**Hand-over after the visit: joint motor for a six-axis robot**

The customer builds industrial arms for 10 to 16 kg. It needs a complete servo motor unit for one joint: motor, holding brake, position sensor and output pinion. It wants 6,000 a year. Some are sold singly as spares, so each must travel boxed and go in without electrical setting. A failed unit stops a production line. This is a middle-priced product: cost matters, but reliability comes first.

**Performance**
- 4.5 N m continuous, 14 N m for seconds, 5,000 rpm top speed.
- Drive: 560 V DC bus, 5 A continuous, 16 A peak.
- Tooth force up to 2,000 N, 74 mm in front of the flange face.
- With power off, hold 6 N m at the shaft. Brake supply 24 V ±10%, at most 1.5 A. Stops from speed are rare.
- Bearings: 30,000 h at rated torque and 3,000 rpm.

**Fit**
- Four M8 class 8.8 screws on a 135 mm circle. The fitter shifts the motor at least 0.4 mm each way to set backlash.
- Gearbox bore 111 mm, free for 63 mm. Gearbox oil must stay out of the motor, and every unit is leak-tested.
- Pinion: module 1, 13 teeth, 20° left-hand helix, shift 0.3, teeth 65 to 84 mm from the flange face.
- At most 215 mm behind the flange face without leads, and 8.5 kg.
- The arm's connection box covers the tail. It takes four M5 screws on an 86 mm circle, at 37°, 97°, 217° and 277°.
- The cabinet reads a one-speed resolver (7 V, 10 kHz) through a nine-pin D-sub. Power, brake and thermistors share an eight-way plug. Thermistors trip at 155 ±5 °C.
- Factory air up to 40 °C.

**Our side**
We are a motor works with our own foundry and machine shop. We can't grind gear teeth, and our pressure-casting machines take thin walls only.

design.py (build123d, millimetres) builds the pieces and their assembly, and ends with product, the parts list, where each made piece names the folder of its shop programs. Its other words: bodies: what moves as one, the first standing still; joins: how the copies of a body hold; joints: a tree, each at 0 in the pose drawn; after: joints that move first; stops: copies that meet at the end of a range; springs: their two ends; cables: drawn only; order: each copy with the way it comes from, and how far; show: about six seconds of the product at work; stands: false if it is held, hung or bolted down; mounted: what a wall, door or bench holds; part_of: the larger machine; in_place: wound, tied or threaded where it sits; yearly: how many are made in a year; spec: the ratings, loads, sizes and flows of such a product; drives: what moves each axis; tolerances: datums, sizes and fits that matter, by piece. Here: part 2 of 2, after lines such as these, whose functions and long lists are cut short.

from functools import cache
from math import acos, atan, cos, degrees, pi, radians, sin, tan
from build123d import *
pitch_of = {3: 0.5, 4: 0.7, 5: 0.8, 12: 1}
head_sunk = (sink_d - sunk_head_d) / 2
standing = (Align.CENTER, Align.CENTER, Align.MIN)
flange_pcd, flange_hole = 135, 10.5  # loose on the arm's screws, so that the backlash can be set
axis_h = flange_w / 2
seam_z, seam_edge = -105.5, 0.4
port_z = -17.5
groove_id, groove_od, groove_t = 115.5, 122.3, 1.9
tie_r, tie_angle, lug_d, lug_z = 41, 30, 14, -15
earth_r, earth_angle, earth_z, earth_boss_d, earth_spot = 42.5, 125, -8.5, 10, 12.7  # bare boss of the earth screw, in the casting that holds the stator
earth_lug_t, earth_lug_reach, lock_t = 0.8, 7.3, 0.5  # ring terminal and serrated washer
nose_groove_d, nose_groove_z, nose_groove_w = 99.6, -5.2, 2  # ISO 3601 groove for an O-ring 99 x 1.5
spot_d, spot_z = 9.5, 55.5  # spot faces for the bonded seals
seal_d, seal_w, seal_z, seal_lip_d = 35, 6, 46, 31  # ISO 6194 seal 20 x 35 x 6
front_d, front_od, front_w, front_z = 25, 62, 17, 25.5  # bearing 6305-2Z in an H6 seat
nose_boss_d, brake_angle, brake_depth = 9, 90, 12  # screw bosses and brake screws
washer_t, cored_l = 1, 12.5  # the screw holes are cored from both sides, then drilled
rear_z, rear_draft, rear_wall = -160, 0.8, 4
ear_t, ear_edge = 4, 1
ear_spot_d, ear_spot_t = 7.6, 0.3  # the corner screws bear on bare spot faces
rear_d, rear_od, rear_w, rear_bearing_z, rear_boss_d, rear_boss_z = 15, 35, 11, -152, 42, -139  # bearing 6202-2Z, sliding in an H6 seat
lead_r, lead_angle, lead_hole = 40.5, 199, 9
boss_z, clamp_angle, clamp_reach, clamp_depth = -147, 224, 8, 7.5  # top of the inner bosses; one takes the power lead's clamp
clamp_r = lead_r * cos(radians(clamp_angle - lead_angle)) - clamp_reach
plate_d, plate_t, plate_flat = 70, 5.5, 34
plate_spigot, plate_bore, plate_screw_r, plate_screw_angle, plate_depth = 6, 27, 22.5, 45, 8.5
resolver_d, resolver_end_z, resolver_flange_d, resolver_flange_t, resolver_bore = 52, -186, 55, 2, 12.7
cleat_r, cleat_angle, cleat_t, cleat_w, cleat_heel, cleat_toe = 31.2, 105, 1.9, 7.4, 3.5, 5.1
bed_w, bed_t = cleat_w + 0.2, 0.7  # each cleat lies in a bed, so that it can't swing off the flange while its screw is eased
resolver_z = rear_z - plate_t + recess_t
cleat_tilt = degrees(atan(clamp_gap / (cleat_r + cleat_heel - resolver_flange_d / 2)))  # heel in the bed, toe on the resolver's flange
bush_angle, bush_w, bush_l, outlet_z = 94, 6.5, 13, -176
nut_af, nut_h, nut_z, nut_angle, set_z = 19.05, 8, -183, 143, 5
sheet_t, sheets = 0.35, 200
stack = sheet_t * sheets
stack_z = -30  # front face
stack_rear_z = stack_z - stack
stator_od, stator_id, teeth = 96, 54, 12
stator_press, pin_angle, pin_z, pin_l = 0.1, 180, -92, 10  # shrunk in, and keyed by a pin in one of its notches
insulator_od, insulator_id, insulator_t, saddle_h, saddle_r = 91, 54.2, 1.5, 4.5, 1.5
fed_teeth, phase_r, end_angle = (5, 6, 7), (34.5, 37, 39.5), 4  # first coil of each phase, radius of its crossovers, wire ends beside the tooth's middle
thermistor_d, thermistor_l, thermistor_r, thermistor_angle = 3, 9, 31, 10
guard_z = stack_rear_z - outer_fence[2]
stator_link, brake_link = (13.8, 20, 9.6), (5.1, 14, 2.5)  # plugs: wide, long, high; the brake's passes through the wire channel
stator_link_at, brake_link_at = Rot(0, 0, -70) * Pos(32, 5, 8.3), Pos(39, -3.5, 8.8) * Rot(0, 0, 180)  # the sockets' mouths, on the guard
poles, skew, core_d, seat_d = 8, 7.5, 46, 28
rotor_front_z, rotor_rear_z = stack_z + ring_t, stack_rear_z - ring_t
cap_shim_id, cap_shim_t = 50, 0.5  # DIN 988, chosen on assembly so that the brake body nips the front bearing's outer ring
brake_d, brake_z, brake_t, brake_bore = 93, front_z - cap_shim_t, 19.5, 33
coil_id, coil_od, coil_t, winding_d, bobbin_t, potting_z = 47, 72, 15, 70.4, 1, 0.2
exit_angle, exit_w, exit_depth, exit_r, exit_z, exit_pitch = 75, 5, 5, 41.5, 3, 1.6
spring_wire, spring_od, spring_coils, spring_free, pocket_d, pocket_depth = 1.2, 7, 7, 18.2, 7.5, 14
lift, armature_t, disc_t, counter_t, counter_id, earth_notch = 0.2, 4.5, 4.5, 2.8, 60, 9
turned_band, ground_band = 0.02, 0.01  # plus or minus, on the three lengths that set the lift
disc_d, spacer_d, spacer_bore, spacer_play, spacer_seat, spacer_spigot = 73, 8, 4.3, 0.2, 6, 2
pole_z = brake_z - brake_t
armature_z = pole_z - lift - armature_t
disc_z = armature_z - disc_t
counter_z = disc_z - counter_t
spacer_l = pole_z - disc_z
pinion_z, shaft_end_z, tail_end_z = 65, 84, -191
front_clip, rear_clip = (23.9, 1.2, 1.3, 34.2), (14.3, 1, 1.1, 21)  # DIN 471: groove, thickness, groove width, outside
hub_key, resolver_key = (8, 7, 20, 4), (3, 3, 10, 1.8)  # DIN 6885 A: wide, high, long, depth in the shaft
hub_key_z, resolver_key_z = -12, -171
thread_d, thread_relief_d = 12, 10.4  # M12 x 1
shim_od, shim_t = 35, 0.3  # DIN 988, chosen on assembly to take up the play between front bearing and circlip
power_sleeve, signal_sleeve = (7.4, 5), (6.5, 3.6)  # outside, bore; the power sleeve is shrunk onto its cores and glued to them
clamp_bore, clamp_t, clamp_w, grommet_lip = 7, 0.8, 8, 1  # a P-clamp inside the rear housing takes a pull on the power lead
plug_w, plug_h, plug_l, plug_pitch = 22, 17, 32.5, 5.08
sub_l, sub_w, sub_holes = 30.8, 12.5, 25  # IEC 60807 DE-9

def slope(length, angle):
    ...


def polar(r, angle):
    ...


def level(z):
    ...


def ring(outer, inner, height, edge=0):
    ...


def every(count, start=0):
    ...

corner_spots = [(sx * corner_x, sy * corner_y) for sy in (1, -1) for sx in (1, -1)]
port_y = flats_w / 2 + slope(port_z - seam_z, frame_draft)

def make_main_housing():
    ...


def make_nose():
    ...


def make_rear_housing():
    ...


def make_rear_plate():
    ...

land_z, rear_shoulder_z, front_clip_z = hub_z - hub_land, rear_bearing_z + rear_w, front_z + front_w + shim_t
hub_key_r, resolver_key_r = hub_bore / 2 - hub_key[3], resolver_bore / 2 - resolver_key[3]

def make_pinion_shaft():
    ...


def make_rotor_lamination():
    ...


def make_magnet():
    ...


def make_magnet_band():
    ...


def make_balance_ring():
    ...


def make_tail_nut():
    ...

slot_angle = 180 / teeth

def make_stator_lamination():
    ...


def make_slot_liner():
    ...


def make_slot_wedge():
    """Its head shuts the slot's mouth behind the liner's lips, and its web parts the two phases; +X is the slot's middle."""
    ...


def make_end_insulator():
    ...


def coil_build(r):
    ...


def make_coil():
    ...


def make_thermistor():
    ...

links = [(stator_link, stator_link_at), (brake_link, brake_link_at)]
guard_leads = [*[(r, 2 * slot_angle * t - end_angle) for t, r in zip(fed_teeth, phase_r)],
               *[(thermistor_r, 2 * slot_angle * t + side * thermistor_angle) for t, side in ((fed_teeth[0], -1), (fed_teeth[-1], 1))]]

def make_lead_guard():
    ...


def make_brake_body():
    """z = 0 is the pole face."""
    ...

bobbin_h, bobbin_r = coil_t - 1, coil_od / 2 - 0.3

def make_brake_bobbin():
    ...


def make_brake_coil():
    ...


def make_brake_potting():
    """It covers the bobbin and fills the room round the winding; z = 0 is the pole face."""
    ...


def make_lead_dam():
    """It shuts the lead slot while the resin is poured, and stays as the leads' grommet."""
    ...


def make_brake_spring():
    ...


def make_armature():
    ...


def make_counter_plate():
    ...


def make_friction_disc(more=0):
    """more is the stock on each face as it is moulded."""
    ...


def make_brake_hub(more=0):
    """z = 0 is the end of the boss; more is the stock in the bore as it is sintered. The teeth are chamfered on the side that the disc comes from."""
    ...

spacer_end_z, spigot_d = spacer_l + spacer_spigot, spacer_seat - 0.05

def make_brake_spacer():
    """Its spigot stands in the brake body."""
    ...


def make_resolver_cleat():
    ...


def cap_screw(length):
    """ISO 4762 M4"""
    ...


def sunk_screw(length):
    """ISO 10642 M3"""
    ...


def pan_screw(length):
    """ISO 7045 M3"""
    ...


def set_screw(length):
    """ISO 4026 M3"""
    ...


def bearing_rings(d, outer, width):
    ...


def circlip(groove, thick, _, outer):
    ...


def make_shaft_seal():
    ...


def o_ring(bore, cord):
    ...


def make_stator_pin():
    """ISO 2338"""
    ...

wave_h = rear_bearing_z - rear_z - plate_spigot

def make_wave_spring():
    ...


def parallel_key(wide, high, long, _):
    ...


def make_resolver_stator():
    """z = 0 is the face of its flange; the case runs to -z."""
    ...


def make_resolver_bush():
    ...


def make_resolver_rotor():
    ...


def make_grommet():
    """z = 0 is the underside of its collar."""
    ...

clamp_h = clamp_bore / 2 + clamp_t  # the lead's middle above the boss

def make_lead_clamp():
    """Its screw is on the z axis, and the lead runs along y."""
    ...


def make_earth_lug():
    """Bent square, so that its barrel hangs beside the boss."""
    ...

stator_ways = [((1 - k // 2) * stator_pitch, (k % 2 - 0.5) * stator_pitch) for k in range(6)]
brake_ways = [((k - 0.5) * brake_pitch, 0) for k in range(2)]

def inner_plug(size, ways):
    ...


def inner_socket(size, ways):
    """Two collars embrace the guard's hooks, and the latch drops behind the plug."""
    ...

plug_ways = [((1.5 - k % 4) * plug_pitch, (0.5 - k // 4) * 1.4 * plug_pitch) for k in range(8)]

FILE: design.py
def make_power_plug():
    """z = 0 is the wire face; it mates toward +z, and its latch is on +y."""
    with BuildPart() as plug:
        Box(plug_w, plug_h, plug_l, align=standing)
        with Locations(*[(x, plug_h / 2, 0) for x in (-plug_w / 2 + 1, plug_w / 2 - 1)]):
            Box(2, 2, 20, align=standing)
        with Locations((0, plug_h / 2, 14)):
            Box(7, 3, 8)
        with Locations((0, 0, 1), (0, 0, 10.5)):
            Box(plug_w + 1.6, plug_h + 2.4, 2)
        with Locations((0, 0, plug_l)):
            Box(plug_w - 2.4, plug_h - 2.4, 26, mode=Mode.SUBTRACT)
            with Locations((plug_w / 2 - 4, plug_h / 2, 0)):
                Box(1.6, 3, 20, mode=Mode.SUBTRACT)  # key
            with Locations((0, plug_h / 2, 0)):
                Box(8, 3, 16, mode=Mode.SUBTRACT)  # slot for the mating latch
        with Locations(*[(x, y, 0) for x, y in plug_ways]):
            Box(3.8, 4.6, 6, mode=Mode.SUBTRACT)
        with Locations(*[(x, y, plug_l - 9) for x, y in plug_ways]):
            Box(0.65, 2.5, 9)
    return plug.part


def d_shape(plane, wide, high):
    with BuildSketch(plane) as sketch:
        Trapezoid(wide, high, 80)
        fillet(sketch.vertices(), high / 3.6)
    return sketch.sketch


sub_ways = [((k - 2) * 2.77, -1.42) for k in range(5)] + [((k - 1.5) * 2.77, 1.42) for k in range(4)]


def make_signal_plug_shell():
    with BuildPart() as shell:
        with BuildSketch():
            RectangleRounded(sub_l, sub_w, 1.5)
            with GridLocations(sub_holes, 0, 2, 1):
                Circle(1.55, mode=Mode.SUBTRACT)
        extrude(amount=0.4, both=True)
        extrude(d_shape(Plane.XY, 19, 9.2), 6.3)
        extrude(d_shape(Plane.XY, 20.4, 10.7), -4.2)
        extrude(d_shape(Plane.XY, 18.1, 8.3), 7, both=True, mode=Mode.SUBTRACT)
    return shell.part


def make_signal_plug_insert():
    with BuildPart() as insert:
        extrude(d_shape(Plane.XY, 18.1, 8.3), -9.5)
        with Locations(*sub_ways):
            Cylinder(0.5, 5, align=standing)
        with Locations(level(-9.5)), Locations(*sub_ways):
            Cylinder(1.05, 4, mode=Mode.SUBTRACT)
    return insert.part


# Placing, and the run of the leads

axis = Pos(0, 0, axis_h) * Plane.YZ.location


def at(z=0, angle=0, r=0, over=False):
    """A place on the shaft's axis, or r beside it; over turns the piece to face the tail."""
    return axis * Rot(0, 0, angle) * Pos(r, 0, z) * Rot(180 * over, 0, 0)


def spot(z, angle=0, r=0):
    return at(z, angle, r).position


def lying(*corners):
    return [Vector(x, y, axis_h + z) for x, y, z in corners]


guard_at, clamp_at, earth_at = at(guard_z, over=True), at(boss_z, clamp_angle, clamp_r), at(earth_z, earth_angle, earth_r) * Rot(0, 0, -90)
power_run = FilletPolyline((clamp_at * Pos(clamp_reach, clamp_w - 1, clamp_h)).position, spot(boss_z + clamp_h, lead_angle, lead_r), spot(rear_z - 6, lead_angle, lead_r),
                           *lying((-186, -46, -19.5), (-190, -35, -9)), radius=9).wire()
# The slack between the inner connectors and the clamp lets the rear housing stand off while they are plugged or parted
slack_run = Spline(spot(-129, 12, 37), spot(-132, -30, 37), spot(-136, -65, 38), spot(-141, -98, 38), power_run @ 0, tangents=(spot(0, 12 - 90, 1) - spot(0), power_run % 0))
signal_run = FilletPolyline(*lying((-181, 2, 34.5), (-198, 11, 32.5), (-204, 13, 22), (-198.5, 11, 11)), radius=7).wire()
power_plug_at = Location((-207, -24.5, axis_h - 3.5), (-79, -67, -137))
signal_plug_at = Location((-213, 11, axis_h - 3.5), (167, -64, 58))


def sleeve(run, outer, bore):
    with BuildPart() as tube:
        with BuildSketch(Plane(run @ 0, z_dir=run % 0)):
            Circle(outer / 2)
            Circle(bore / 2, mode=Mode.SUBTRACT)
        sweep(path=run)
    return tube.part


def make_power_sleeve():
    return sleeve(power_run, *power_sleeve)


def make_signal_sleeve():
    return sleeve(signal_run, *signal_sleeve)


def wire(d, colour, points):
    ways = [((b - p).normalized() + (p - a).normalized()) if a != p != b else b - a for a, p, b in zip([points[0], *points], points, [*points[1:], points[-1]])]
    return {"d": d, "finish": f"{colour} plastic", "through": [["frame", [round(v, 2) for v in p], [round(v, 3) for v in way.normalized()]] for p, way in zip(points, ways)]}


def core(angle, r, *runs):
    """One core of a bundle, r off its middle."""
    side, points = Vector(0, 0, 1), []
    for run in runs:
        steps = round(run.length / 5)
        for k in range(bool(points), steps + 1):
            way = run % (k / steps)
            side = (side - way * side.dot(way)).normalized()
            points.append(run @ (k / steps) + side * polar(r, angle)[0] + way.cross(side) * polar(r, angle)[1])
    return points


def end_turn(r):
    return stack_rear_z - saddle_h - coil_build(r)


def coil_end(tooth, r, side):
    """The start (side -1) or finish (1) of a coil, on its rear end turn."""
    return spot(end_turn(r) + 0.3, 2 * slot_angle * tooth + end_angle * side, r)


def crossover(first, last, r, sides=(1, -1)):
    """It lies on the end turns, and is bonded to them by the varnish."""
    arc = [spot(end_turn(r) - 0.8, a, r) for a in range(30 * first + 15, 30 * last - 14, 15)]
    return wire(1.2, "white", [coil_end(first, r, sides[0]), *arc, coil_end(last, r, sides[1])])


def bead_at(tooth):
    return at(end_turn(thermistor_r), 2 * slot_angle * tooth, thermistor_r, True) * Rot(0, -slot_angle, 0) * Rot(0, 0, -90)


def bead_end(tooth, side):
    return (bead_at(tooth) * Pos(side * (thermistor_l / 2 - 0.5), 0, 1)).position


def way_in(link, way, end):
    """The last two points of a lead that goes into the stator's (link 0) or the brake's (1) socket (end -1) or plug (1)."""
    ((_, long, _), place), (x, z) = links[link], (stator_ways, brake_ways)[link][way]
    return [(guard_at * place * Pos(x, (long / 2 if end > 0 else -long) + end * out, z)).position for out in (5, -2)]


def stator_lead(start, hole, run_r, way, d, colour):
    """From the winding through its hole in the guard, and along the guard to the stator socket."""
    r, angle = guard_leads[hole]
    arc = [spot(guard_z - 9, a, run_r) for a in range(round(angle) - 15, 120, -15)]
    return wire(d, colour, [start, spot(guard_z - 1, angle, r), spot(guard_z - 4, angle - 1, r), *arc, *way_in(0, way, -1)])


def earth_lead():
    lug = [(earth_at * Pos(earth_lug_reach, 0, z)).position for z in (-1.5, -4.7)]
    channel = lying((-28, -16, 47), (-40, -16, 47), (-100, -16, 47), (-108, -16, 47))
    return wire(1.6, "green", [*lug, spot(-17.5, 113.5, 45.4), spot(-21.5, 111, 48.2), *channel, spot(-118, 108, 45), *way_in(0, 1, -1)])


def brake_lead(k):
    front = [(at(pole_z + z, exit_angle, r) * Pos(0, exit_pitch * (0.5 - k), 0)).position for z, r in ((exit_z, 34.8), (exit_z, 38), (exit_z - 0.1, 40), (1.3, 43), (-2.5, 44), (-13, 44))]
    channel = lying(*[(x, 14.5 + 1.5 * k, z - 0.5 * k) for x, z in ((-15, 43.4), (-25, 46.9), (-36, 47.2), (-60, 47.2), (-100, 47.2), (-106, 47.2))])
    behind = [spot(z - 1.5 * k, a - 2 * k, r) for z, a, r in ((-113.5, 70, 46.4), (-116, 60, 45), (-117, 48, 45), (-118, 33, 44))]
    return wire(1.3, "blue", [*front, *channel, *behind, *way_in(1, k, 1)])


def power_core(way, link, link_way, place, d, colour):
    """From the stator plug or the brake socket through slack, clamp and grommet to its way in the power plug."""
    run, (x, y) = core(*place, slack_run, power_run)[8 * link:], plug_ways[way - 1]
    entry = [(power_plug_at * Pos(x, y, z)).position for z in (-4, 3)]
    bend = (run[-1] + (power_run % 1) * 12 + (power_plug_at * Pos(x, y, -15)).position) / 2
    return wire(d, colour, [*way_in(link, link_way, 1 - 2 * link)[::-1], *run, bend, *entry])


def signal_core(k, colour):
    run, (x, y) = core(60 * k, 1.1, signal_run), sub_ways[(0, 1, 2, 5, 6, 7)[k]]
    start = [(at(outlet_z, bush_angle, r) * Pos(0, *polar(1.1, 60 * k + 90))).position for r in (resolver_d / 2 - 3, resolver_d / 2 + 2)]
    entry = [(signal_plug_at * Pos(x, y, z)).position for z in (-11.5, -7.5)]
    bend = (run[-1] + (signal_run % 1) * 4 + (signal_plug_at * Pos(x, y, -16)).position) / 2
    return wire(0.8, colour, [*start, *run, bend, *entry])


if __name__ == "__main__":
    stator_lamination, rotor_lamination, magnet, coil, liner = make_stator_lamination(), make_rotor_lamination(), make_magnet(), make_coil(), make_slot_liner()
    insulator, balance_ring, thermistor, spring, spacer, cleat = make_end_insulator(), make_balance_ring(), make_thermistor(), make_brake_spring(), make_brake_spacer(), make_resolver_cleat()
    front_inner, front_outer = bearing_rings(front_d, front_od, front_w)
    rear_inner, rear_outer = bearing_rings(rear_d, rear_od, rear_w)
    nose_screw, sealing_washer, corner_screw, brake_screw = cap_screw(70), ring(8.6, 4.1, washer_t), cap_screw(12), cap_screw(40)
    wedge, short_screw, plate_screw, cleat_screw = make_slot_wedge(), cap_screw(8), sunk_screw(10), pan_screw(6)
    cleat_z = rear_z - plate_t + bed_t - slope(cleat_heel, cleat_tilt)
    assembly = Compound(children=[
        at() * make_main_housing(),  # Main housing-1
        at() * make_nose(),  # Nose-1
        at() * make_rear_housing(),  # Rear housing-1
        at(rear_z) * make_rear_plate(),  # Rear plate-1
        at(1.25 - groove_t) * o_ring(groove_id - 0.2, 2.5),  # Flange O-ring-1
        at(nose_groove_z + nose_groove_w / 2) * o_ring(99, 1.5),  # Nose O-ring-1
        at(port_z, 90, port_y - 0.6) * Rot(0, 90, 0) * set_screw(4),  # Test plug-1
        *[at(spot_z, a, tie_r) * sealing_washer for a in every(3, tie_angle)],  # Sealing washer
        *[at(spot_z + washer_t, a, tie_r) * nose_screw for a in every(3, tie_angle)],  # Nose screw
        *[at(seam_z - ear_t + ear_spot_t, over=True) * Pos(x, y) * corner_screw for x, y in corner_spots],  # Corner screw
        *[at(resolver_z + head_sunk, a, plate_screw_r, True) * plate_screw for a in every(3, plate_screw_angle)],  # Plate screw
        *[at(stack_z - (k + 1) * sheet_t) * stator_lamination for k in range(sheets)],  # Stator lamination
        at(pin_z - pin_l, pin_angle, stator_od / 2) * make_stator_pin(),  # Stator pin-1
        *[at(stack_rear_z, a) * liner for a in every(teeth)],  # Slot liner
        *[place * insulator for place in (at(stack_z), at(stack_rear_z, over=True))],  # End insulator
        *[at(stack_z - stack / 2, a) * coil for a in every(teeth)],  # Coil
        *[at(stack_rear_z, a) * wedge for a in every(teeth, slot_angle)],  # Slot wedge
        *[bead_at(tooth) * thermistor for tooth in fed_teeth],  # Thermistor
        guard_at * make_lead_guard(),  # Lead guard-1
        guard_at * stator_link_at * inner_socket(stator_link, stator_ways),  # Stator socket-1
        guard_at * stator_link_at * inner_plug(stator_link, stator_ways),  # Stator plug-1
        guard_at * brake_link_at * inner_socket(brake_link, brake_ways),  # Brake socket-1
        guard_at * brake_link_at * inner_plug(brake_link, brake_ways),  # Brake plug-1
        at() * make_pinion_shaft(),  # Pinion shaft-1
        *[at(stack_z - (k + 1) * sheet_t) * rotor_lamination for k in range(sheets // 2)],  # Rotor lamination
        *[at(stack_z - k * sheet_t, over=True) * rotor_lamination for k in range(sheets // 2, sheets)],  # Rotor lamination
        *[at(z, a) * magnet for z, turn in ((stack_z - stack / 2, skew / 2), (stack_rear_z, -skew / 2)) for a in every(poles, turn)],  # Magnet
        at(stack_rear_z) * make_magnet_band(),  # Magnet band-1
        *[at(z) * balance_ring for z in (stack_z, rotor_rear_z)],  # Balance ring
        at(hub_key_z, 0, hub_key_r) * parallel_key(*hub_key),  # Hub key-1
        at(rotor_front_z) * make_brake_hub(),  # Brake hub-1
        at(front_z) * front_inner,  # Front bearing inner-1
        at(front_z) * front_outer,  # Front bearing outer-1
        at(front_z + front_w) * ring(shim_od, front_d + 0.1, shim_t),  # Bearing shim-1
        at(front_clip_z) * circlip(*front_clip),  # Front circlip-1
        at(brake_z) * ring(front_od - 0.1, cap_shim_id, cap_shim_t),  # Cap shim-1
        at(seal_z) * make_shaft_seal(),  # Shaft seal-1
        at(rear_bearing_z) * rear_inner,  # Rear bearing inner-1
        at(rear_bearing_z) * rear_outer,  # Rear bearing outer-1
        at(rear_bearing_z - rear_clip[1]) * circlip(*rear_clip),  # Rear circlip-1
        at(rear_bearing_z - wave_h) * make_wave_spring(),  # Wave spring-1
        at(pole_z) * make_brake_body(),  # Brake body-1
        at(pole_z + coil_t - bobbin_h) * make_brake_bobbin(),  # Brake bobbin-1
        at(pole_z + coil_t - bobbin_h) * make_brake_coil(),  # Brake coil-1
        at(pole_z, exit_angle, bobbin_r) * make_lead_dam(),  # Lead dam-1
        at(pole_z) * make_brake_potting(),  # Brake potting-1
        *[at(pole_z - lift, a, tie_r) * spring for a in every(6)],  # Brake spring
        at(armature_z) * make_armature(),  # Armature-1
        at(disc_z) * make_friction_disc(),  # Friction disc-1
        *[at(disc_z, a, tie_r) * spacer for a in every(3, brake_angle)],  # Brake spacer
        at(counter_z) * make_counter_plate(),  # Counter plate-1
        *[at(counter_z, a, tie_r, True) * brake_screw for a in every(3, brake_angle)],  # Brake screw
        at(resolver_z, bush_angle) * make_resolver_stator(),  # Resolver stator-1
        at(resolver_z, bush_angle) * make_resolver_bush(),  # Resolver lead bush-1
        at(resolver_z) * make_resolver_rotor(),  # Resolver rotor-1
        at(resolver_key_z, 0, resolver_key_r) * parallel_key(*resolver_key),  # Resolver key-1
        *[at(cleat_z, a, cleat_r, True) * Rot(0, cleat_tilt, 0) * cleat for a in every(3, cleat_angle)],  # Resolver cleat
        *[at(cleat_z - cleat_t - slope(2.8, cleat_tilt), a, cleat_r, True) * cleat_screw for a in every(3, cleat_angle)],  # Cleat screw
        at(nut_z - nut_h, nut_angle - 90) * make_tail_nut(),  # Tail nut-1
        at(nut_z - set_z, nut_angle, thread_d / 2 + 3) * Rot(0, 90, 0) * set_screw(3),  # Nut set screw-1
        at(rear_z, lead_angle, lead_r) * make_grommet(),  # Grommet-1
        earth_at * make_earth_lug(),  # Earth lug-1
        earth_at * Pos(0, 0, earth_lug_t) * ring(8, 4.3, lock_t),  # Earth washer-1
        earth_at * Pos(0, 0, earth_lug_t + lock_t) * short_screw,  # Earth screw-1
        make_power_sleeve(),  # Power sleeve-1
        clamp_at * make_lead_clamp(),  # Lead clamp-1
        clamp_at * Pos(0, 0, 2 * clamp_t) * short_screw,  # Clamp screw-1
        make_signal_sleeve(),  # Signal sleeve-1
        power_plug_at * make_power_plug(),  # Power plug-1
        signal_plug_at * make_signal_plug_shell(),  # Signal plug shell-1
        signal_plug_at * make_signal_plug_insert(),  # Signal plug insert-1
    ])


def copies(piece, count, first=1):
    return [f"{piece}-{k}" for k in range(first, count + 1)]


def made(material, finish, **more):
    return {"material": material, "finish": finish, **more}


def bought(name, material, finish, **more):
    return {"bought": name, "material": material, "finish": finish, **more}


orange = "#e0500f paint"
resolver = "brushless resolver size 21, one speed, 7 V 10 kHz"
grease = "synthetic polyurea grease for 160 C"
front_bearing = f"deep-groove ball bearing 6305-2Z/C3, 25 x 62 x 17, {grease}"
rear_bearing = f"deep-groove ball bearing 6202-2Z/C3, 15 x 35 x 11, {grease}"
signal_plug = "D-sub plug DE-9, crimp contacts"
tail_thread = {"d": thread_d, "pitch": pitch_of[thread_d]}
pieces = {
    "Main housing": made("aluminium A356", orange),  # its inside and machined seats stay bare; each housing is painted alone, not the finished motor
    "Nose": made("aluminium A380", "aluminium"),
    "Rear housing": made("aluminium A380", orange, inside="aluminium"),
    "Rear plate": made("aluminium 6061-T6", "aluminium"),
    "Pinion shaft": made("case-hardening steel 16MnCr5", "steel", threads=[{"male": True, **tail_thread, "from": [0, 0, nut_z - 1], "to": [0, 0, tail_end_z]}]),
    "Tail nut": made("stainless steel 303", "stainless steel", threads=[{"male": False, **tail_thread, "from": [0, 0, 0], "to": [0, 0, nut_h]}]),
    "Stator lamination": made("electrical steel M270-35A", "steel"),
    "Rotor lamination": made("electrical steel M270-35A", "steel"),
    # Insulators, guard and inner connectors bear the winding's heat up to the thermistors' trip; PPS is V0 without an additive
    "End insulator": made("PPS-GF40", "#e8e2d0 plastic"),
    "Lead guard": made("PPS-GF40", "#e8e2d0 plastic"),
    "Balance ring": made("brass C360", "brass"),
    "Brake body": made("free-cutting steel 11SMnPb30", "zinc steel"),
    "Brake bobbin": made("PBT-GF30 V0", "black plastic"),
    "Brake spring": made("spring steel", "steel"),
    "Armature": made("steel DC01", "steel"),  # its faces are ground bare after plating, as are the counter plate's
    "Counter plate": made("steel DC01", "steel"),
    "Friction disc": made("bakelite", "#35302b plastic"),
    "Brake hub": made("sintered steel", "steel"),
    "Brake spacer": made("free-cutting steel 11SMnPb30", "zinc steel"),
    "Resolver cleat": made("structural steel S355", "blackened steel"),
    "Coil": bought("enamelled copper winding wire 0.85 mm, grade 2, class 200, 48 turns", "copper", "copper", grams=45),
    "Slot liner": bought("aramid slot insulation paper 0.25 mm, class H", "aramid paper", "white plastic", grams=0.8, flexible=True),
    "Slot wedge": bought("folded aramid slot wedge with phase separator, 0.5 mm, class H", "aramid paper", "white plastic", grams=0.8, flexible=True),
    "Brake coil": bought("enamelled copper winding wire 0.355 mm, 725 turns, brake coil 24 V 1 A", "copper", "copper", grams=121),
    "Brake potting": bought("epoxy potting resin, class F", "epoxy resin", "black plastic", grams=5),
    "Lead dam": bought("two-hole wire seal for a 5 mm slot", "silicone", "black rubber"),
    "Thermistor": bought("PTC thermistor 155 C, DIN 44081, double sleeved for reinforced insulation, 4 kV", "ceramic", "black plastic", grams=0.3),
    "Magnet": bought("NdFeB N38UH arc magnet, nickel plated", "neodymium", "nickel", grams=11.7),
    "Magnet band": bought("glass-fibre banding tape with epoxy, 0.2 mm", "glass fibre", "#c9b98a plastic", grams=4),
    "Front bearing inner": bought(front_bearing, "bearing steel 100Cr6", "steel", grams=65),
    "Front bearing outer": bought(front_bearing, "bearing steel 100Cr6", "steel", grams=165),
    "Rear bearing inner": bought(rear_bearing, "bearing steel 100Cr6", "steel"),
    "Rear bearing outer": bought(rear_bearing, "bearing steel 100Cr6", "steel"),
    "Front circlip": bought("circlip DIN 471 25 x 1.2", "spring steel", "blackened steel", flexible=True),
    "Bearing shim": bought("shim ring DIN 988 25 x 35 x 0.3", "steel", "steel"),
    "Cap shim": bought("shim ring DIN 988 50 x 62 x 0.5", "steel", "steel"),
    "Rear circlip": bought("circlip DIN 471 15 x 1", "spring steel", "blackened steel", flexible=True),
    "Wave spring": bought("wave spring washer for a 35 mm bearing, free height 3.4, 110 N", "spring steel", "steel", flexible=True),
    "Hub key": bought("parallel key DIN 6885 A 8 x 7 x 20", "steel C45", "steel"),
    "Resolver key": bought("parallel key DIN 6885 A 3 x 3 x 10", "steel C45", "steel"),
    "Shaft seal": bought("radial shaft seal 20 x 35 x 6, double lip, FKM", "rubber FKM", "#3a2620 rubber", grams=8),
    "Flange O-ring": bought("ORING 114x2.5", "rubber FKM", "black rubber"),  # stretched 1.3% into its groove; it seals against the arm's gearbox
    "Nose O-ring": bought("ORING 99x1.5", "rubber FKM", "black rubber"),
    "Stator pin": {"bought": "ISO2338 3x10"},
    "Sealing washer": bought("bonded seal washer M4, 8.6 x 1, steel ring with an FKM lip", "steel", "zinc steel"),
    # All screws but the earth screw are set with medium thread locker, the test plug with thread sealant.
    # Torques: M4 2 N m; M3 0.3 N m on the cleats, 0.9 on the rear plate; the tail nut 15 N m, more than the brake holds.
    "Nose screw": {"bought": "ISO4762 M4x70", "finish": "blackened steel"},
    "Corner screw": {"bought": "ISO4762 M4x12", "finish": orange},
    "Brake screw": {"bought": "ISO4762 M4x40"},
    "Earth washer": bought("serrated lock washer DIN 6798 A 4.3", "spring steel", "zinc steel"),
    "Earth screw": {"bought": "ISO4762 M4x8"},
    "Clamp screw": {"bought": "ISO4762 M4x8"},
    "Plate screw": {"bought": "ISO10642 M3x10"},
    "Cleat screw": {"bought": "ISO7045 M3x6", "finish": "blackened steel"},
    "Test plug": {"bought": "ISO4026 M3x4", "finish": orange},
    "Nut set screw": {"bought": "ISO4026 M3x3", "finish": "blackened steel"},
    "Resolver stator": bought(resolver, "stainless steel 430", "#8a8a8c steel", grams=170),
    "Resolver lead bush": bought(resolver, "PA6", "#a9a48e plastic", grams=1),
    "Resolver rotor": bought(resolver, "steel", "steel", grams=65),
    "Grommet": bought("cable grommet for a 9 mm hole in a 4 mm wall, bore 7.2", "rubber NBR", "black rubber"),
    "Lead clamp": bought("P-clamp for a 7 mm cable, 8 wide, M4", "stainless steel 304", "stainless steel"),
    "Earth lug": bought("ring terminal M4, bent 90 degrees, 1.5 mm2, tinned", "copper", "tin"),
    "Stator socket": bought("6-way keyed latching socket, 4.2 pitch, 600 V 15 A, 180 C, UL 94 V0, gold-plated contacts", "PPS-GF40", "white plastic", grams=3),
    "Stator plug": bought("6-way keyed plug, 4.2 pitch, 600 V 15 A, 180 C, UL 94 V0, gold-plated contacts", "PPS-GF40", "white plastic", grams=3),
    "Brake socket": bought("2-way keyed latching socket, 2.5 pitch, 250 V 3 A, 180 C, UL 94 V0, gold-plated contacts", "PPS-GF40", "white plastic", grams=0.4),
    "Brake plug": bought("2-way keyed plug, 2.5 pitch, 250 V 3 A, 180 C, UL 94 V0, gold-plated contacts", "PPS-GF40", "white plastic", grams=0.3),
    "Power sleeve": bought("adhesive-lined elastomer heat-shrink sleeve 12/4", "rubber", "black rubber"),
    "Signal sleeve": bought("silicone sleeving 3.6 mm", "silicone", "black rubber"),
    "Power plug": bought("8-way latching power plug, 5.08 pitch, 600 V 15 A", "PBT-GF30 V0", "black plastic", grams=14),
    "Signal plug shell": bought(signal_plug, "steel", "tin", grams=4),
    "Signal plug insert": bought(signal_plug, "PBT-GF30 V0", "black plastic", grams=3),
}
for name, piece in pieces.items():
    if "bought" not in piece:
        piece["folder"] = name.lower().replace(" ", "_")

front, rear = [1, 0, 0], [-1, 0, 0]
stator_sheets, rotor_sheets, magnets, coils, liners = copies("Stator lamination", sheets), copies("Rotor lamination", sheets), copies("Magnet", 2 * poles), copies("Coil", teeth), copies("Slot liner", teeth)
wedges, packs = copies("Slot wedge", teeth), {"stator pack": stator_sheets, "front pack": rotor_sheets[:sheets // 2], "rear pack": rotor_sheets[sheets // 2:]}


def put(what, way, travel):
    return {"put": [what] if isinstance(what, str) else what, "from": list(way), "travel": travel}


def outward(angle):
    return [0, *polar(1, angle)]


def unplugged(place):
    """The way in which an inner plug leaves its socket."""
    return (guard_at * place * Pos(0, 1, 0)).position - (guard_at * place).position


product = {
    "name": "Robot axis servo motor with pinion",
    "yearly": 6000,
    "part_of": "six-axis industrial robot",
    "stands": False,
    "mounted": ["Main housing-1"],
    "pieces": pieces,
    "bodies": {
        "frame": ["Main housing-1"],
        "rotor": ["Pinion shaft-1", *rotor_sheets, *magnets, "Magnet band-1", *copies("Balance ring", 2), "Hub key-1", "Brake hub-1", "Friction disc-1", "Front bearing inner-1",
                  "Rear bearing inner-1", "Bearing shim-1", "Front circlip-1", "Rear circlip-1", "Resolver key-1", "Resolver rotor-1", "Tail nut-1", "Nut set screw-1"],
        "armature": ["Armature-1"],
    },
    "joins": [
        # The sheets carry a bonding varnish, and are baked into three packs before they meet housing or shaft. The wound stator is impregnated.
        # The hot housing loses 0.06 of its grip, so the stator is bonded as well; only the shrink fit is listed
        *[[a, b, "glue"] for pack in packs.values() for a, b in zip(pack, pack[1:])],
        *[[sheet, seat, "press"] for pack, seat in ((stator_sheets, "Main housing-1"), (rotor_sheets, "Pinion shaft-1")) for sheet in pack],
        ["End insulator-1", stator_sheets[0], "glue"], ["End insulator-2", stator_sheets[-1], "glue"],
        *[[c, "End insulator-1", "glue"] for c in coils],
        *[[a, b, "glue"] for a, b in (*zip(liners, coils), *zip(wedges, liners))],
        *[[f"Thermistor-{k + 1}", coils[tooth], "glue"] for k, tooth in enumerate(fed_teeth)],
        ["Lead guard-1", "End insulator-2", "glue"],  # class H epoxy; the PPS of guard and insulators is plasma-treated before it is bonded
        *[[a, b, "snap"] for link in ("Stator", "Brake") for a, b in ((f"{link} socket-1", "Lead guard-1"), (f"{link} plug-1", f"{link} socket-1"))],
        *[[m, rotor_sheets[sheets // 4 + k // poles * sheets // 2], "glue"] for k, m in enumerate(magnets)],
        ["Magnet band-1", "Magnet-1", "glue"], ["Balance ring-1", rotor_sheets[0], "glue"], ["Balance ring-2", rotor_sheets[-1], "glue"],
        *[[hub, "Pinion shaft-1", "press"] for hub in ("Balance ring-1", "Balance ring-2", "Brake hub-1", "Front bearing inner-1", "Rear bearing inner-1")],
        ["Brake bobbin-1", "Brake body-1", "glue"], ["Brake coil-1", "Brake bobbin-1", "linked"], ["Brake potting-1", "Brake body-1", "glue"], ["Lead dam-1", "Brake body-1", "press"],
        ["Nose-1", "Main housing-1", "press"],
        # The O-rings are only stretched into their grooves
        ["Shaft seal-1", "Nose-1", "press"], ["Flange O-ring-1", "Main housing-1", "press"], ["Nose O-ring-1", "Nose-1", "press"],
        ["Grommet-1", "Rear housing-1", "press"], ["Power sleeve-1", "Grommet-1", "press"], ["Lead clamp-1", "Power sleeve-1", "clamp"],
    ],
    "joints": [
        {"name": "brake", "type": "slide", "on": "frame", "moves": "armature", "at": list(spot(armature_z)), "axis": front, "range": [0, lift]},
        {"name": "shaft", "type": "hinge", "on": "frame", "moves": "rotor", "at": list(spot(front_z)), "axis": front, "after": {"brake": lift}},
    ],
    "stops": [{"joint": "brake", "at": 0, "between": ["Armature-1", "Friction disc-1"]}, {"joint": "brake", "at": lift, "between": ["Armature-1", "Brake body-1"]}],

    # Six springs of 62 N on two faces at a mean radius of 33 mm: the brake holds 8.6 N m at a friction of 0.35, and 6.9 at 0.28.
    # Hot and at 21.6 V the magnet pulls 690 N against their 370; it lifts until wear has opened the gap to 0.4 mm.
    "springs": [{"copy": f"Brake spring-{k + 1}", "from": ["frame", list(spot(pole_z + pocket_depth, a, tie_r))], "to": ["armature", list(spot(pole_z - lift, a, tie_r))]} for k, a in enumerate(every(6))],
    "drives": [
        # 192 turns a phase give 1.09 N m/A warm, and 360 V between lines at 5,000 rpm cold; the copper loses 90 W at rated torque.
        {"joint": "shaft", "by": ["Coil-1", "Magnet-1"], "rated": 4.5, "peak": 14, "speed": 30000, "brake": True},
    ],
    # Supplies, all from the robot's cabinet, which holds their fuses and the brake's varistor; its stop button cuts the first two, and the springs close the brake:
    #   drive, 560 V bus, 4.4 A rated and 14.2 A peak: power plug ways 1, 2, 3 by the stator plug to phases U, V, W in star
    #   protective earth: way 4 by the stator plug to the earth screw in the main housing; the corner screws bond the rear housing to that
    #   brake relay, 24 V DC, 1 A: ways 7 (+) and 8 (-) by the brake plug to the brake coil
    #   isolated thermistor input, 2.5 V, 1 mA: ways 5 and 6 by the stator plug to three thermistors in series
    #   measuring board, 7 V at 10 kHz, 50 mA: signal plug to the resolver's exciter, sine and cosine pairs
    # All eight cores of the power lead, and the leads inside, are ETFE wire for 600 V and 200 C, so two full insulations part any two circuits.
    "cables": [
        *[power_core(k + 1, *wiring) for k, wiring in enumerate((
            (0, 3, (330, 1.7), 1.6, "red"), (0, 2, (273, 1.7), 1.6, "white"), (0, 0, (216, 1.7), 1.6, "black"), (0, 1, (0, 0), 1.6, "green"),
            (0, 4, (165, 1.7), 1.3, "blue"), (0, 5, (118, 1.7), 1.3, "blue"), (1, 0, (71, 1.7), 1.3, "blue"), (1, 1, (22, 1.7), 1.3, "blue")))],
        *[stator_lead(coil_end(t, r, -1), k, r, way, 1.6, colour) for k, (t, r, way, colour) in enumerate(zip(fed_teeth, phase_r, (3, 2, 0), ("red", "white", "black")))],
        stator_lead(bead_end(fed_teeth[0], -1), 3, thermistor_r, 4, 1.3, "blue"),
        stator_lead(bead_end(fed_teeth[-1], 1), 4, thermistor_r - 3, 5, 1.3, "blue"),
        earth_lead(), brake_lead(0), brake_lead(1),
        *[crossover(t + 3 * k, t + 3 * k + 3, r) for t, r in zip(fed_teeth, phase_r) for k in range(3)],
        *[crossover(t + 9, t + 10, 31.5, (1, 1)) for t in fed_teeth[:2]],  # star point
        *[wire(1.3, "blue", [bead_end(t, 1), spot(end_turn(thermistor_r) - 1, 30 * t + 15, thermistor_r), bead_end(t + 1, -1)]) for t in fed_teeth[:2]],
        *[signal_core(k, colour) for k, colour in enumerate(("red", "white", "black", "yellow", "blue", "brown"))],
    ],
    "order": [
        *[{"group": name, "steps": [{"put": pack[:1]}, *[put(sheet, rear, 5) for sheet in pack[1:]]]} for name, pack in packs.items()],
        {"group": "stator", "steps": [
            {"put": ["@stator pack"]}, put(liners, rear, 80), put("End insulator-1", front, 15), put("End insulator-2", rear, 15),
            {"put": coils, "in_place": "wound"}, put(wedges, rear, 90), put(copies("Thermistor", 3), rear, 15), put("Lead guard-1", rear, 15), put("Stator socket-1", rear, 30)]},
        {"group": "brake coil", "steps": [{"put": ["Brake bobbin-1"]}, {"put": ["Brake coil-1"], "in_place": "wound"}]},
        # The magnet is potted, cured and tested by itself. It is then kept powered, holding armature and springs, until the brake is screwed shut.
        {"group": "magnet", "steps": [
            {"put": ["Brake body-1"]}, put("@brake coil", rear, 20), put("Lead dam-1", rear, 10), {"put": ["Brake potting-1"], "in_place": "poured"},
            put(copies("Brake spacer", 3), rear, 15), put(copies("Brake spring", 6), rear, 20), put("Armature-1", rear, 15)]},
        # The disc is slid onto the hub by hand and in plain view; the brake is closed round it, and its torque is tried before the unit meets the stator.
        {"group": "rotor", "steps": [
            {"put": ["Pinion shaft-1"]}, put("Hub key-1", outward(0), 15), put("Brake hub-1", rear, 195), put("Balance ring-1", rear, 170),
            put("@front pack", rear, 165), put("@rear pack", rear, 130), put("Balance ring-2", rear, 95),
            *[put(m, outward(a), 10) for m, a in zip(magnets, every(poles, skew / 2) + every(poles, -skew / 2))], {"put": ["Magnet band-1"], "in_place": "wound"},
            put(["Rear bearing inner-1", "Rear bearing outer-1"], rear, 55), put("Rear circlip-1", rear, 45),
            put("@magnet", front, 95), put("Cap shim-1", front, 65), put(["Front bearing inner-1", "Front bearing outer-1"], front, 65),
            put("Bearing shim-1", front, 50), put("Front circlip-1", front, 50), put("Friction disc-1", rear, 195), put("Counter plate-1", rear, 195),
            put("Nose-1", front, 95), put(copies("Brake screw", 3), rear, 50), put("Nose O-ring-1", rear, 195), put("Shaft seal-1", front, 45)]},
        # The power lead is made up and clamped on the bench, in the open rear housing.
        {"group": "rear", "steps": [
            {"put": ["Rear housing-1"]}, put("Grommet-1", rear, 10), put("Lead clamp-1", front, 50), {"put": ["Power sleeve-1"], "in_place": "threaded"}, put("Clamp screw-1", front, 55)]},
        {"put": ["Main housing-1"]}, put("@stator", rear, 95), put("Stator pin-1", rear, 20),
        # The earth lead is threaded through its channel from the front, and its contact is clicked into the stator socket.
        put("Earth lug-1", front, 20), put("Earth washer-1", front, 15), put("Earth screw-1", front, 20),
        # The brake's plug is drawn through the wire channel while the nose still stands off. The flange is warmed to take the nose's spigot.
        put("@rotor", front, 200), put(copies("Sealing washer", 3), front, 10), put(copies("Nose screw", 3), front, 80),
        put("Brake socket-1", rear, 30), put("Brake plug-1", unplugged(brake_link_at), 12), put("Stator plug-1", unplugged(stator_link_at), 15),
        put("@rear", rear, 95), put(copies("Corner screw", 4), rear, 70),
        put("Wave spring-1", rear, 45), put("Rear plate-1", rear, 45), put(copies("Plate screw", 3), rear, 40), put("Resolver key-1", outward(0), 10),
        put(["Resolver stator-1", "Resolver lead bush-1", "Resolver rotor-1"], rear, 35), put("Tail nut-1", rear, 15), put("Nut set screw-1", outward(nut_angle), 25),
        put(copies("Resolver cleat", 3), rear, 30), put(copies("Cleat screw", 3), rear, 35),
        {"put": ["Signal sleeve-1"], "in_place": "threaded"},
        put("Power plug-1", rear, 20), put(["Signal plug shell-1", "Signal plug insert-1"], [0, 1, 0], 40),
        put("Test plug-1", [0, 0, 1], 20), put("Flange O-ring-1", front, 90),
    ],
    "show": [
        {"move": {"brake": lift}, "seconds": 0.4},
        {"move": {"shaft": 1080}, "seconds": 2.6},
        {"move": {"shaft": 0}, "seconds": 2.6},
        {"move": {"brake": 0}, "seconds": 0.4},
    ],
    "tolerances": {
        name: {"general": "ISO 2768-mK", "datums": [[r, 0, 0]], "features": [{"at": [r, 0, length], "place": band}]}
        for name, r, length, band in (("Brake spacer", (spacer_d + spigot_d) / 4, spacer_l, turned_band), ("Friction disc", (disc_d + counter_id) / 4, disc_t, turned_band),
                                      ("Armature", (disc_d + counter_id) / 4, armature_t, ground_band))
    },
    "spec": {
        "grams": 7000,
        "mates": [["Main housing-1", f"PCD {flange_pcd}"]],
        "loads": [{"joint": "shaft", "newton_metres": 14}, {"on": "Pinion shaft-1", "newtons": 2000, "way": [0, 0, -1], "at": list(spot(shaft_end_z - 10))}],
    },
}
